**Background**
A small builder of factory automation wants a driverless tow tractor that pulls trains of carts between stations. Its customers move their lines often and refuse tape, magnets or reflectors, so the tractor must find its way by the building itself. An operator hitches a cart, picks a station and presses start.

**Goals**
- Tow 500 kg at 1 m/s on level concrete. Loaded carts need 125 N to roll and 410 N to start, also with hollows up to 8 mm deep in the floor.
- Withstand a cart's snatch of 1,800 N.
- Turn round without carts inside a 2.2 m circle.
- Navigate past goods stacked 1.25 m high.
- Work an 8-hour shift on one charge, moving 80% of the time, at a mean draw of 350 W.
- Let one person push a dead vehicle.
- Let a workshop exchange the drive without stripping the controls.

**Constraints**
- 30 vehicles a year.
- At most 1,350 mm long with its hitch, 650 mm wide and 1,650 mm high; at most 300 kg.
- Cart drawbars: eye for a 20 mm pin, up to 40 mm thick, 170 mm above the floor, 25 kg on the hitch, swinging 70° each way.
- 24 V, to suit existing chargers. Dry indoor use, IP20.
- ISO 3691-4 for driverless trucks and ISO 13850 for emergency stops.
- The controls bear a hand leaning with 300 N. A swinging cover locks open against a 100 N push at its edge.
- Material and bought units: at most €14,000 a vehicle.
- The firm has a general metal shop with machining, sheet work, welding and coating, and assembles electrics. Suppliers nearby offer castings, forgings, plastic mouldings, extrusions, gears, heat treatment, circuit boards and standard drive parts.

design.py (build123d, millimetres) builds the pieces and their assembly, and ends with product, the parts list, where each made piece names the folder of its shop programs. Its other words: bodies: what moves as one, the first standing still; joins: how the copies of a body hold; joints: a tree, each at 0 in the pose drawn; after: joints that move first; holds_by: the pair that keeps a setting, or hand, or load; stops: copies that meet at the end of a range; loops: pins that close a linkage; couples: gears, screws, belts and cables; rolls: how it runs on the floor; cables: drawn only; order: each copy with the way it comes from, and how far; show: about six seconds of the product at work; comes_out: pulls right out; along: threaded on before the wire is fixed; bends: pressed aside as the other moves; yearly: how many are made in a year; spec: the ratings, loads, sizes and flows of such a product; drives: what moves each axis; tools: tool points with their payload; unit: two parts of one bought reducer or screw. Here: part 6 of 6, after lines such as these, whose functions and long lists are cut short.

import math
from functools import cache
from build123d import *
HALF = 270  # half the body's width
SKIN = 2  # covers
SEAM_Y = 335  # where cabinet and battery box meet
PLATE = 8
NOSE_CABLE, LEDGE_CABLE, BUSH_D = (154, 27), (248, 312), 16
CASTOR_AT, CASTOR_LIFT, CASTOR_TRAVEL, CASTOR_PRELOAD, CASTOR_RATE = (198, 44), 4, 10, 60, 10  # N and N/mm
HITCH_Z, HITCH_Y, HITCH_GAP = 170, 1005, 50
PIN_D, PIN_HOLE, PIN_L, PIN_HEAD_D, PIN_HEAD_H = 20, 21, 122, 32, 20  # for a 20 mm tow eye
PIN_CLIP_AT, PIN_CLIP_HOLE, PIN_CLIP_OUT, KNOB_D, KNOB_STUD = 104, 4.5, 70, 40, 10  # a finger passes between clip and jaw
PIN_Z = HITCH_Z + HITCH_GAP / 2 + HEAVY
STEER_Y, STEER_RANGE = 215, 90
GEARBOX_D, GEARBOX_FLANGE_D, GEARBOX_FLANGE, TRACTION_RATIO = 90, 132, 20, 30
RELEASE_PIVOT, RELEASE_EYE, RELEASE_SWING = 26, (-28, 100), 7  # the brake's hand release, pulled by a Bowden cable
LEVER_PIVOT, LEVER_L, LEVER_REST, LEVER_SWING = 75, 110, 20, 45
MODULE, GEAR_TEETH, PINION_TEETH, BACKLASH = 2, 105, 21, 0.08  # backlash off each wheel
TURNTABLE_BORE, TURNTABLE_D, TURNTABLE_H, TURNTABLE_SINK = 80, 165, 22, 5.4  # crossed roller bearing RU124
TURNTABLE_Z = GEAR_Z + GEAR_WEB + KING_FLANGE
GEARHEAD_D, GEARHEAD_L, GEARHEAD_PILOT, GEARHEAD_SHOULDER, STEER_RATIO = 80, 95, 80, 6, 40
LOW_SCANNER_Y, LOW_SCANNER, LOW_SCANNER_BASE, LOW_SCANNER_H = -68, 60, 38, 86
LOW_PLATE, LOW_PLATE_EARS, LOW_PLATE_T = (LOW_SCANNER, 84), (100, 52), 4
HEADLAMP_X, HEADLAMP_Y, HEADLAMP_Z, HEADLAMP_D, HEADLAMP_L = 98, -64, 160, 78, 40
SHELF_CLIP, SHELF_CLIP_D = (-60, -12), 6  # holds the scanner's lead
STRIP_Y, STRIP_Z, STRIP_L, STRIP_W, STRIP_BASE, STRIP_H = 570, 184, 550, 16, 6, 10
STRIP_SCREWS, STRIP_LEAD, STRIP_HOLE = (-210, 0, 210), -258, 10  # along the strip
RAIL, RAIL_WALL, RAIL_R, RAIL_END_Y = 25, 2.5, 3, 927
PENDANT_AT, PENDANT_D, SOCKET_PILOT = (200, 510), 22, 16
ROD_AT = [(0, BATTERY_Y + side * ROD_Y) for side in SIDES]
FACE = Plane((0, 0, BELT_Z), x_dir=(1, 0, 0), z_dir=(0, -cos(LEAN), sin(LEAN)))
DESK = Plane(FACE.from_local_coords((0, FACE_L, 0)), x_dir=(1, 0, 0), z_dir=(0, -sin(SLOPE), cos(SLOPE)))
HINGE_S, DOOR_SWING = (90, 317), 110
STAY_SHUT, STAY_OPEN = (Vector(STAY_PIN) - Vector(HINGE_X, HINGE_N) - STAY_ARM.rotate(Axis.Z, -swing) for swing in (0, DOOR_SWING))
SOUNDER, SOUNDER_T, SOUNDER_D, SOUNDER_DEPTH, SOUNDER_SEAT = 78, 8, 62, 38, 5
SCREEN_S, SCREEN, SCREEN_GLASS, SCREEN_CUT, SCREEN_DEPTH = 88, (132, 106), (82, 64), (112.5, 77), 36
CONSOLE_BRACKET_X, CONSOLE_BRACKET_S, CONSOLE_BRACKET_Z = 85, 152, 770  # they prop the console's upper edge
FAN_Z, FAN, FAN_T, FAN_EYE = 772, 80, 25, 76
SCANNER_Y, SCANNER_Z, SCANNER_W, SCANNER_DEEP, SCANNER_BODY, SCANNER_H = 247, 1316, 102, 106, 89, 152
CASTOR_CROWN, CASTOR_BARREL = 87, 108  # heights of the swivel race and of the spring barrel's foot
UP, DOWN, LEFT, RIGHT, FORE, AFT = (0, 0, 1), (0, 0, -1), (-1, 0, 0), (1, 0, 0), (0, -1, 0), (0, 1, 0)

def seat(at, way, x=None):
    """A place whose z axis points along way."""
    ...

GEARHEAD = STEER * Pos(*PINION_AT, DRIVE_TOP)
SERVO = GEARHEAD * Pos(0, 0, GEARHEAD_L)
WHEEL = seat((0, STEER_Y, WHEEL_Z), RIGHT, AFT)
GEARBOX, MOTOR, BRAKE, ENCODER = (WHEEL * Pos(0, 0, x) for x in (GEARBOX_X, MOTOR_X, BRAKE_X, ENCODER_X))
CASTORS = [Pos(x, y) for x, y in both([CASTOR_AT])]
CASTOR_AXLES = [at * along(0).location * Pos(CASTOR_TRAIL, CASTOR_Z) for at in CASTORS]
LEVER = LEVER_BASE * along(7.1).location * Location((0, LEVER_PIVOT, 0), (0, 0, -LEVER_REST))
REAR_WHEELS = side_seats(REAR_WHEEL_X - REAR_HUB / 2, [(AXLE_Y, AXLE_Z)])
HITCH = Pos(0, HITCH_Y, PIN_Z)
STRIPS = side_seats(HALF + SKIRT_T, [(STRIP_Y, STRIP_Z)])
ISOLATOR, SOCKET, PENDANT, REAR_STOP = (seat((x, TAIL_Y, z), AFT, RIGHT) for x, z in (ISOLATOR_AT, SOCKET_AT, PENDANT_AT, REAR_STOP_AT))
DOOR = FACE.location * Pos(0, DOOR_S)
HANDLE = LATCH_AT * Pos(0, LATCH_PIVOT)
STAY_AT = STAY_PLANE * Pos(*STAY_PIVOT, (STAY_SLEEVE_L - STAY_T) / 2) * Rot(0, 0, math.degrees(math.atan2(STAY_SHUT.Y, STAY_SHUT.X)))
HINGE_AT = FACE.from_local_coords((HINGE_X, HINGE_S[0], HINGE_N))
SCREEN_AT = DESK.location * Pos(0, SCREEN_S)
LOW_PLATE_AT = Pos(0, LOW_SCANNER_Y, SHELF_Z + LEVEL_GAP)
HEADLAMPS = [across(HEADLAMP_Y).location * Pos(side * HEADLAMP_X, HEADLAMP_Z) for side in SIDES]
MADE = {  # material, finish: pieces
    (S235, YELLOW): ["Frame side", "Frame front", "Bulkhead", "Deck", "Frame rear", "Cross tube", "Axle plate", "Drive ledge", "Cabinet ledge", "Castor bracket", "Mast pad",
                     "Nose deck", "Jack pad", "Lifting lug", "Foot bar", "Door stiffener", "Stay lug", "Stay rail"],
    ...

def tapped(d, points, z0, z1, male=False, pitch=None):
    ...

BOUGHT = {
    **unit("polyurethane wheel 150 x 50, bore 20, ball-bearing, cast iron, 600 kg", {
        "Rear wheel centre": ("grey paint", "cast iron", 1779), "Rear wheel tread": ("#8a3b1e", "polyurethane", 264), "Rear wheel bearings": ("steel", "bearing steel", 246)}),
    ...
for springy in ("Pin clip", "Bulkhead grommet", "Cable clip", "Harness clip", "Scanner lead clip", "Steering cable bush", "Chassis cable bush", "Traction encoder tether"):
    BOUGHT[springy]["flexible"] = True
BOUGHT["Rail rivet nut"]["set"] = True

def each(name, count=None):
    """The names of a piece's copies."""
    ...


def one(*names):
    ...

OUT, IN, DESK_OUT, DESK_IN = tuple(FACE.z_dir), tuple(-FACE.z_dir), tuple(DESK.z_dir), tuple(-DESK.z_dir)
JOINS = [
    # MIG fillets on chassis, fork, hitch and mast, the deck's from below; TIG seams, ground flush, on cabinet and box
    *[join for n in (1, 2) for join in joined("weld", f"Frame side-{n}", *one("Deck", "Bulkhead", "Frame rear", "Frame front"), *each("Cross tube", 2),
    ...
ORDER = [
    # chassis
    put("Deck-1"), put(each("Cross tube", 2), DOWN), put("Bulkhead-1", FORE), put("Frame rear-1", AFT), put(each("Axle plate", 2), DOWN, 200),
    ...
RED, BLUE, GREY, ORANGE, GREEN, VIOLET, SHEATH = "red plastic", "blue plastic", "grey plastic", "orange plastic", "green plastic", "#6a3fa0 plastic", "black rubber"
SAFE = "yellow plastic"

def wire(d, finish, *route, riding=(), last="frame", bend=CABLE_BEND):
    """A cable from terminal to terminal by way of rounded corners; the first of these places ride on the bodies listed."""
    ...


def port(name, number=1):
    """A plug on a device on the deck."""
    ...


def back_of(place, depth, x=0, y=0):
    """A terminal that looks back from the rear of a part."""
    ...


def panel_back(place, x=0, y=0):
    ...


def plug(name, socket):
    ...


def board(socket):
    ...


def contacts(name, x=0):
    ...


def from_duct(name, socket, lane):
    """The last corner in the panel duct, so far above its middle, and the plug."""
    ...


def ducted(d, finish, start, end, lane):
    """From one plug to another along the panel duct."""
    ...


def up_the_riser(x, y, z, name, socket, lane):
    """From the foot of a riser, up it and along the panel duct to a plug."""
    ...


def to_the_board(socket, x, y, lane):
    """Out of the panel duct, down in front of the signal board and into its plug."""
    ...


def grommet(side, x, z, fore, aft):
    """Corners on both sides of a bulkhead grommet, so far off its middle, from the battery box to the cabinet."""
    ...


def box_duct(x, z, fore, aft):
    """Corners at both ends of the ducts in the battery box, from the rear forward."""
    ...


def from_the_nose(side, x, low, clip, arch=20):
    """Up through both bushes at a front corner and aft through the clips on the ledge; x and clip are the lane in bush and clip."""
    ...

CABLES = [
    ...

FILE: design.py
    wire(4, SAFE, port("First contactor"), (60, 348, 287), (-170, 352, 287), *grommet(-1, -2, 10, 317, 355), *up_the_riser(-244, 317, 388, "Safety controller", "first", -3)),  # coil and mirror contact
    wire(4, SAFE, port("Second contactor"), (-60, 358, 287), (-180, 360, 296), *grommet(-1, -10, 1, 317, 355), *up_the_riser(-250, 317, 379, "Safety controller", "second", 2)),  # coil and mirror contact
    wire(4, SAFE, plug("Safety controller", "traction_off"), plug("Traction drive", "torque_off")),  # stop request and torque off
    ducted(4, SAFE, ("Safety controller", "steering_off"), ("Steering drive", "torque_off"), 3),  # stop request and torque off
    wire(5, GREEN, plug("Traction drive", "speed"), plug("Safety controller", "speed")),  # wheel speed
    wire(4, SAFE, panel_back(SOCKET, y=-SOCKET_PILOT), (110, 870, 526), (235, 860, 480), *box_duct(254, 3, 390, 845), *grommet(1, 10, 0, 317, 360),
         *up_the_riser(244, 318, 378, "Safety controller", "charge", -8)),  # charge plug switch
    wire(5, SAFE, panel_back(PENDANT), (200, 870, 510), (255, 890, 440), *box_duct(262, -3, 380, 885), *grommet(1, 8, 8, 313, 362),
         *up_the_riser(247, 305, 384, "Safety controller", "pendant", -2)),  # pendant

    wire(6, SHEATH, LOW_PLATE_AT * Pos(-8, SHELF_CLIP[1] - LOW_SCANNER_Y, LOW_PLATE_T + 7), (-20, -12, 123), (-46, -12, 112.2), (-110, -12, 112.2), *from_the_nose(-1, 2.2, 112.2, (2.2, 0), 26),
         (-216.2, 284, 321.2), *up_the_riser(-246, 286, 400, "Safety controller", "low", -7)),  # safety scanner
    # data
    ducted(5, VIOLET, ("Steering drive", "bus_out"), ("Traction drive", "bus"), 8),  # CAN
    ducted(5, VIOLET, ("Computer", "bus"), ("Steering drive", "bus_in"), 8),  # CAN
    ducted(5, GREEN, ("Computer", "network"), ("Network switch", "computer"), 0),  # Ethernet, computer
    wire(5, GREEN, plug("Network switch", "safety"), (-20, 224, 704), (-70, 224, 704), plug("Safety controller", "network")),  # Ethernet, safety controller
    wire(5, GREEN, plug("Network switch", "screen"), (-30, 294, 748), (-78, 257, 748), (-30, 241, 733), back_of(SCREEN_AT, SCREEN_DEPTH, -30)),  # Ethernet, screen
    wire(4, VIOLET, *from_duct("Computer", "serial", -3)[::-1], *to_the_board("serial", -150, 266, -3)),  # RS-485
    # signal board
    wire(4, GREY, contacts("Mode selector", -10), (-150, 276, 753), (-150, 228, 724), (-139, 250, 600), (-139, 253, 540), board("mode")),  # mode selector
    wire(4, GREY, contacts("Start button"), (140, 232, 722), (208, 246, 700), (210, 266, 650), (210, 266, 605), (-130, 266, 605), (-130, 280, 525), board("start")),  # start button
    wire(4, GREY, contacts("Horn button"), (190, 236, 712), (218, 280, 712), (210, 276, 640), (210, 272, 600), (-129, 272, 600), (-124, 272, 510), board("horn")),  # horn button
    wire(3, GREY, seat((9, SEAM_Y - SKIN - FAN_T, FAN_Z - FAN / 2 + 1), FORE), (9, 284, 733), (9, 284, 607), *to_the_board("fan", -208, 283, 5)),  # fan
    wire(4, SHEATH, back_of(HEADLAMPS[1], HEADLAMP_L, y=-23), (HEADLAMP_X, 8, 137), *from_the_nose(1, 0, 132, (2.8, 1.3)), (216.8, 275, 322.5),
         (240, 266, 400), (240, 266, 610), *to_the_board("right lamp", -208, 265, 8)),  # right headlamp
    wire(4, SHEATH, back_of(HEADLAMPS[0], HEADLAMP_L, y=-23), (-HEADLAMP_X, 8, 137), *from_the_nose(-1, -3.2, 134, (-3.2, 0), 14), (-210.8, 276, 321.2), (-203, 275, 425), (-203, 275, 465), board("left lamp")),  # left headlamp
    wire(4, SHEATH, STRIPS[1] * Pos(STRIP_LEAD, 0), (LEDGE_CABLE[0], STRIP_Y + STRIP_LEAD, STRIP_Z), (*LEDGE_CABLE, 332), (228, 272, 332),
         (240, 272, 410), (240, 272, 599), *to_the_board("right strip", -208, 272, -3)),  # right side lamp
    wire(4, SHEATH, STRIPS[0] * Pos(STRIP_LEAD, 0), (-LEDGE_CABLE[0], STRIP_Y + STRIP_LEAD, STRIP_Z), (-LEDGE_CABLE[0], LEDGE_CABLE[1], 332), (-230, 266, 332),
         (-222, 266, 440), (-222, 280, 495), board("left strip")),  # left side lamp
    wire(4, SHEATH, *[DOOR * Pos(p) for p in ((SOUNDER_D / 2, 0, -9), (90, 0, -9), (90, -120, -9), (215, -120, -9), (215, 60, -70))], (238, 200, 605),
         (238, 266, 605), *to_the_board("sounder", -213, 278, 3), riding=["door"] * 4),  # sounder, with a loop by the hinges
]

PIECES = {name: {"folder": name.lower().replace(" ", "_"), "material": material, "finish": finish} for (material, finish), names in MADE.items() for name in names}
PIECES["Deck"]["threads"] = tapped(8, ROD_AT, 0, PLATE)
CASTOR_HANDS = ((1, "left"), (2, "right"))

product = {
    "name": "Tape-free navigation towing AGV",
    "yearly": 30,
    "pieces": {**PIECES, **BOUGHT},
    "bodies": {
        "frame": [],
        "fork": [*one("Turntable bearing inner ring", "King tube", "Ring gear", "Fork top", "Fork leg", "Tyre guard", "Wheel gearbox housing", "Traction motor stator", "Brake body", "Brake armature",
                      "Encoder plate", "Traction encoder housing", "Traction encoder tether", "Steering flag", "Steering encoder ring", "Steering cable bush", "Cable clamp",
                      "Fork dowel", "Gear dowel", "Flag dowel"), *each("Fork gusset", 2), *each("Cable clamp screw", 2),
                 *[copy for name in ("Ring gear screw", "Fork screw, thread lock", "Gearbox screw", "Motor screw", "Brake screw, thread lock", "Encoder screw", "Flag screw") for copy in each(name)]],
        "release yoke": ["Brake release yoke-1"],
        "release lever": ["Release lever-1"],
        **{f"{hand} castor {part}": [f"Castor {part}-{n}"] for n, hand in CASTOR_HANDS for part in ("plunger", "fork", "wheel")},
        "drive wheel": [*one("Wheel hub", "Drive tyre band", "Drive tyre", "Wheel gearbox output"), *each("Wheel screw, thread lock")],
        "traction rotor": one("Traction motor rotor", "Traction motor key", "Wheel gearbox input", "Brake key", "Brake disc", "Traction encoder disc"),
        "pinion": one("Pinion", "Pinion key", "Pinion washer", "Pinion screw, thread lock", "Steering gearbox output"),
        "steering rotor": one("Steering motor rotor", "Steering motor key", "Steering gearbox input"),
        "left wheel": ["Rear wheel centre-1", "Rear wheel tread-1"],
        "right wheel": ["Rear wheel centre-2", "Rear wheel tread-2"],
        "door": [*one("Door", "Latch body", "Latch clamp", "Sounder", "Door gasket", "Stay lug", "Stay sleeve", "Stay washer", "Stay screw, thread lock"),
                 *each("Door stiffener", 2), *each("Sounder screw"), *each("Sounder nut", 4), *each("Door hinge upper half", 2)],
        "stay": ["Door stay-1"],
        "latch": one("Latch handle", "Latch cam"),
        "hitch pin": one("Hitch pin", "Pin knob"),
        "pin clip": ["Pin clip-1"],
    },
    "joins": JOINS,
    "joints": [
        {"name": "steering", "type": "hinge", "on": "frame", "moves": "fork", "at": [0, STEER_Y, TURNTABLE_Z + TURNTABLE_H / 2], "axis": UP, "range": [-STEER_RANGE, STEER_RANGE]},
        {"name": "pinion", "type": "hinge", "on": "frame", "moves": "pinion", "at": GEARHEAD.position, "axis": UP},
        {"name": "steering rotor", "type": "hinge", "on": "frame", "moves": "steering rotor", "at": SERVO.position, "axis": UP},
        {"name": "traction", "type": "hinge", "on": "fork", "moves": "drive wheel", "at": WHEEL.position, "axis": RIGHT},
        {"name": "traction rotor", "type": "hinge", "on": "fork", "moves": "traction rotor", "at": MOTOR.position, "axis": RIGHT},
        {"name": "left wheel", "type": "hinge", "on": "frame", "moves": "left wheel", "at": REAR_WHEELS[0].position, "axis": RIGHT},
        {"name": "right wheel", "type": "hinge", "on": "frame", "moves": "right wheel", "at": REAR_WHEELS[1].position, "axis": RIGHT},
        *[joint for (n, hand), at, axle in zip(CASTOR_HANDS, CASTORS, CASTOR_AXLES) for joint in (
            {"name": f"{hand} castor spring", "type": "slide", "on": "frame", "moves": f"{hand} castor plunger", "at": (at * Pos(0, 0, CASTOR_BARREL)).position, "axis": UP,
             "range": [0, CASTOR_TRAVEL], "holds_by": [f"Castor plunger-{n}", f"Castor housing-{n}"]},  # its own spring presses it on its stop
            {"name": f"{hand} castor swivel", "type": "hinge", "on": f"{hand} castor plunger", "moves": f"{hand} castor fork", "at": (at * Pos(0, 0, CASTOR_CROWN)).position, "axis": UP},
            {"name": f"{hand} castor wheel", "type": "hinge", "on": f"{hand} castor fork", "moves": f"{hand} castor wheel", "at": axle.position, "axis": RIGHT})],
        {"name": "release lever", "type": "hinge", "on": "frame", "moves": "release lever", "at": LEVER.position, "axis": RIGHT, "range": [0, LEVER_SWING], "holds_by": one("Release lever", "Release lever base")},
        {"name": "release yoke", "type": "hinge", "on": "fork", "moves": "release yoke", "at": (BRAKE * Pos(0, 0, RELEASE_PIVOT)).position, "axis": FORE, "range": [0, RELEASE_SWING]},
        {"name": "door", "type": "hinge", "on": "frame", "moves": "door", "at": HINGE_AT, "axis": FACE.y_dir, "range": [0, DOOR_SWING], "holds_by": "hand"},  # its weight keeps it shut; open, the stay's notch locks it
        {"name": "stay", "type": "hinge", "on": "door", "moves": "stay", "at": STAY_AT.position, "axis": FACE.y_dir},
        {"name": "latch", "type": "hinge", "on": "door", "moves": "latch", "at": HANDLE.position, "axis": OUT, "range": [-90, 0], "holds_by": one("Latch handle", "Latch body")},
        {"name": "pin clip", "type": "slide", "on": "hitch pin", "moves": "pin clip", "at": [0, HITCH_Y, PIN_Z - PIN_CLIP_AT], "axis": AFT, "range": [0, PIN_CLIP_OUT], "comes_out": True},
        # the pin is also free to turn, and a cart's drawbar swings 70 degrees each way on it
        {"name": "hitch pin", "type": "slide", "on": "frame", "moves": "hitch pin", "at": HITCH.position, "axis": UP,
         "range": [0, PIN_L + 5], "after": {"pin clip": PIN_CLIP_OUT}, "comes_out": True, "holds_by": "hand"},
    ],
    "loops": [{"between": ["stay", "frame"], "type": "slot", "at": (STAY_AT * Pos(STAY_SHUT.length, 0)).position, "axis": FACE.y_dir, "along": STAY_AT.x_axis.direction}],
    "stops": [{"joint": "hitch pin", "at": 0, "between": ["Hitch pin-1", "Hitch jaw-2"]}, {"joint": "door", "at": DOOR_SWING, "between": ["Door stay-1", "Stay sleeve-2"]},
              *[{"joint": f"{hand} castor spring", "at": at, "between": [f"Castor plunger-{n}", f"Castor housing-{n}"]} for n, hand in CASTOR_HANDS for at in (0, CASTOR_TRAVEL)]],
    "bends": [one("Pin clip", "Hitch pin")],
    "couples": [
        {"follows": "pinion", "drive": "steering", "ratio": -GEAR_TEETH / PINION_TEETH, "between": one("Pinion", "Ring gear")},
        {"follows": "steering rotor", "drive": "pinion", "ratio": STEER_RATIO, "between": one("Steering gearbox input", "Steering gearbox output"), "unit": True},
        {"follows": "traction rotor", "drive": "traction", "ratio": TRACTION_RATIO, "between": one("Wheel gearbox input", "Wheel gearbox output"), "unit": True},
        {"follows": "release yoke", "drive": "release lever", "ratio": RELEASE_SWING / LEVER_SWING, "cable": True},
    ],
    "drives": [
        {"joint": "steering", "by": one("Steering motor stator", "Steering motor rotor"), "rated": 60, "peak": 150, "speed": 90, "brake": False},
        {"joint": "traction", "by": one("Traction motor stator", "Traction motor rotor"), "rated": 66, "peak": 180, "speed": 600, "brake": True},
    ],
    "tools": [{"on": "Hitch jaw-1", "at": [0, HITCH_Y, HITCH_Z - HITCH_GAP / 2], "payload_kg": 25}],  # the drawbar's weight; the 500 kg train is a pull, under "spec"
    "rolls": {"along": FORE, "wheels": [["traction", "Drive tyre-1"], ["left wheel", "Rear wheel tread-1"], ["right wheel", "Rear wheel tread-2"]], "driven_by": "traction"},
    "cables": CABLES,
    "order": ORDER,
    "show": [{"light": True, "seconds": 0.5}, {"move": {"latch": -90}, "seconds": 0.3}, {"move": {"traction": 400}, "seconds": 1.5}, {"move": {"steering": 60}, "seconds": 0.8},
             {"move": {"steering": -60}, "seconds": 1.5}, {"move": {"steering": 0, "latch": 0}, "seconds": 0.8}, {"move": {"door": DOOR_SWING}, "seconds": 1}],
    "spec": {"size": [2 * (HALF + RAIL), None, SCANNER_Z + SCANNER_H],
             "grams": 250000,
             "volts": 24, "watts": 350, "run_hours": 8, "ip": 20,
             # 1800 N is the snatch of a cart; the tyre's grip gives 700 N, to which the drive is set, and 500 kg need 410 N to start
             "loads": [{"on": "Hitch pin-1", "newtons": 1800, "way": AFT, "at": [0, HITCH_Y, HITCH_Z]},
                       {"on": "Console-1", "newtons": 300, "way": DESK_IN, "at": DESK.from_local_coords((0, CONSOLE_BRACKET_S, 0))}]},  # a hand leaning on it
}
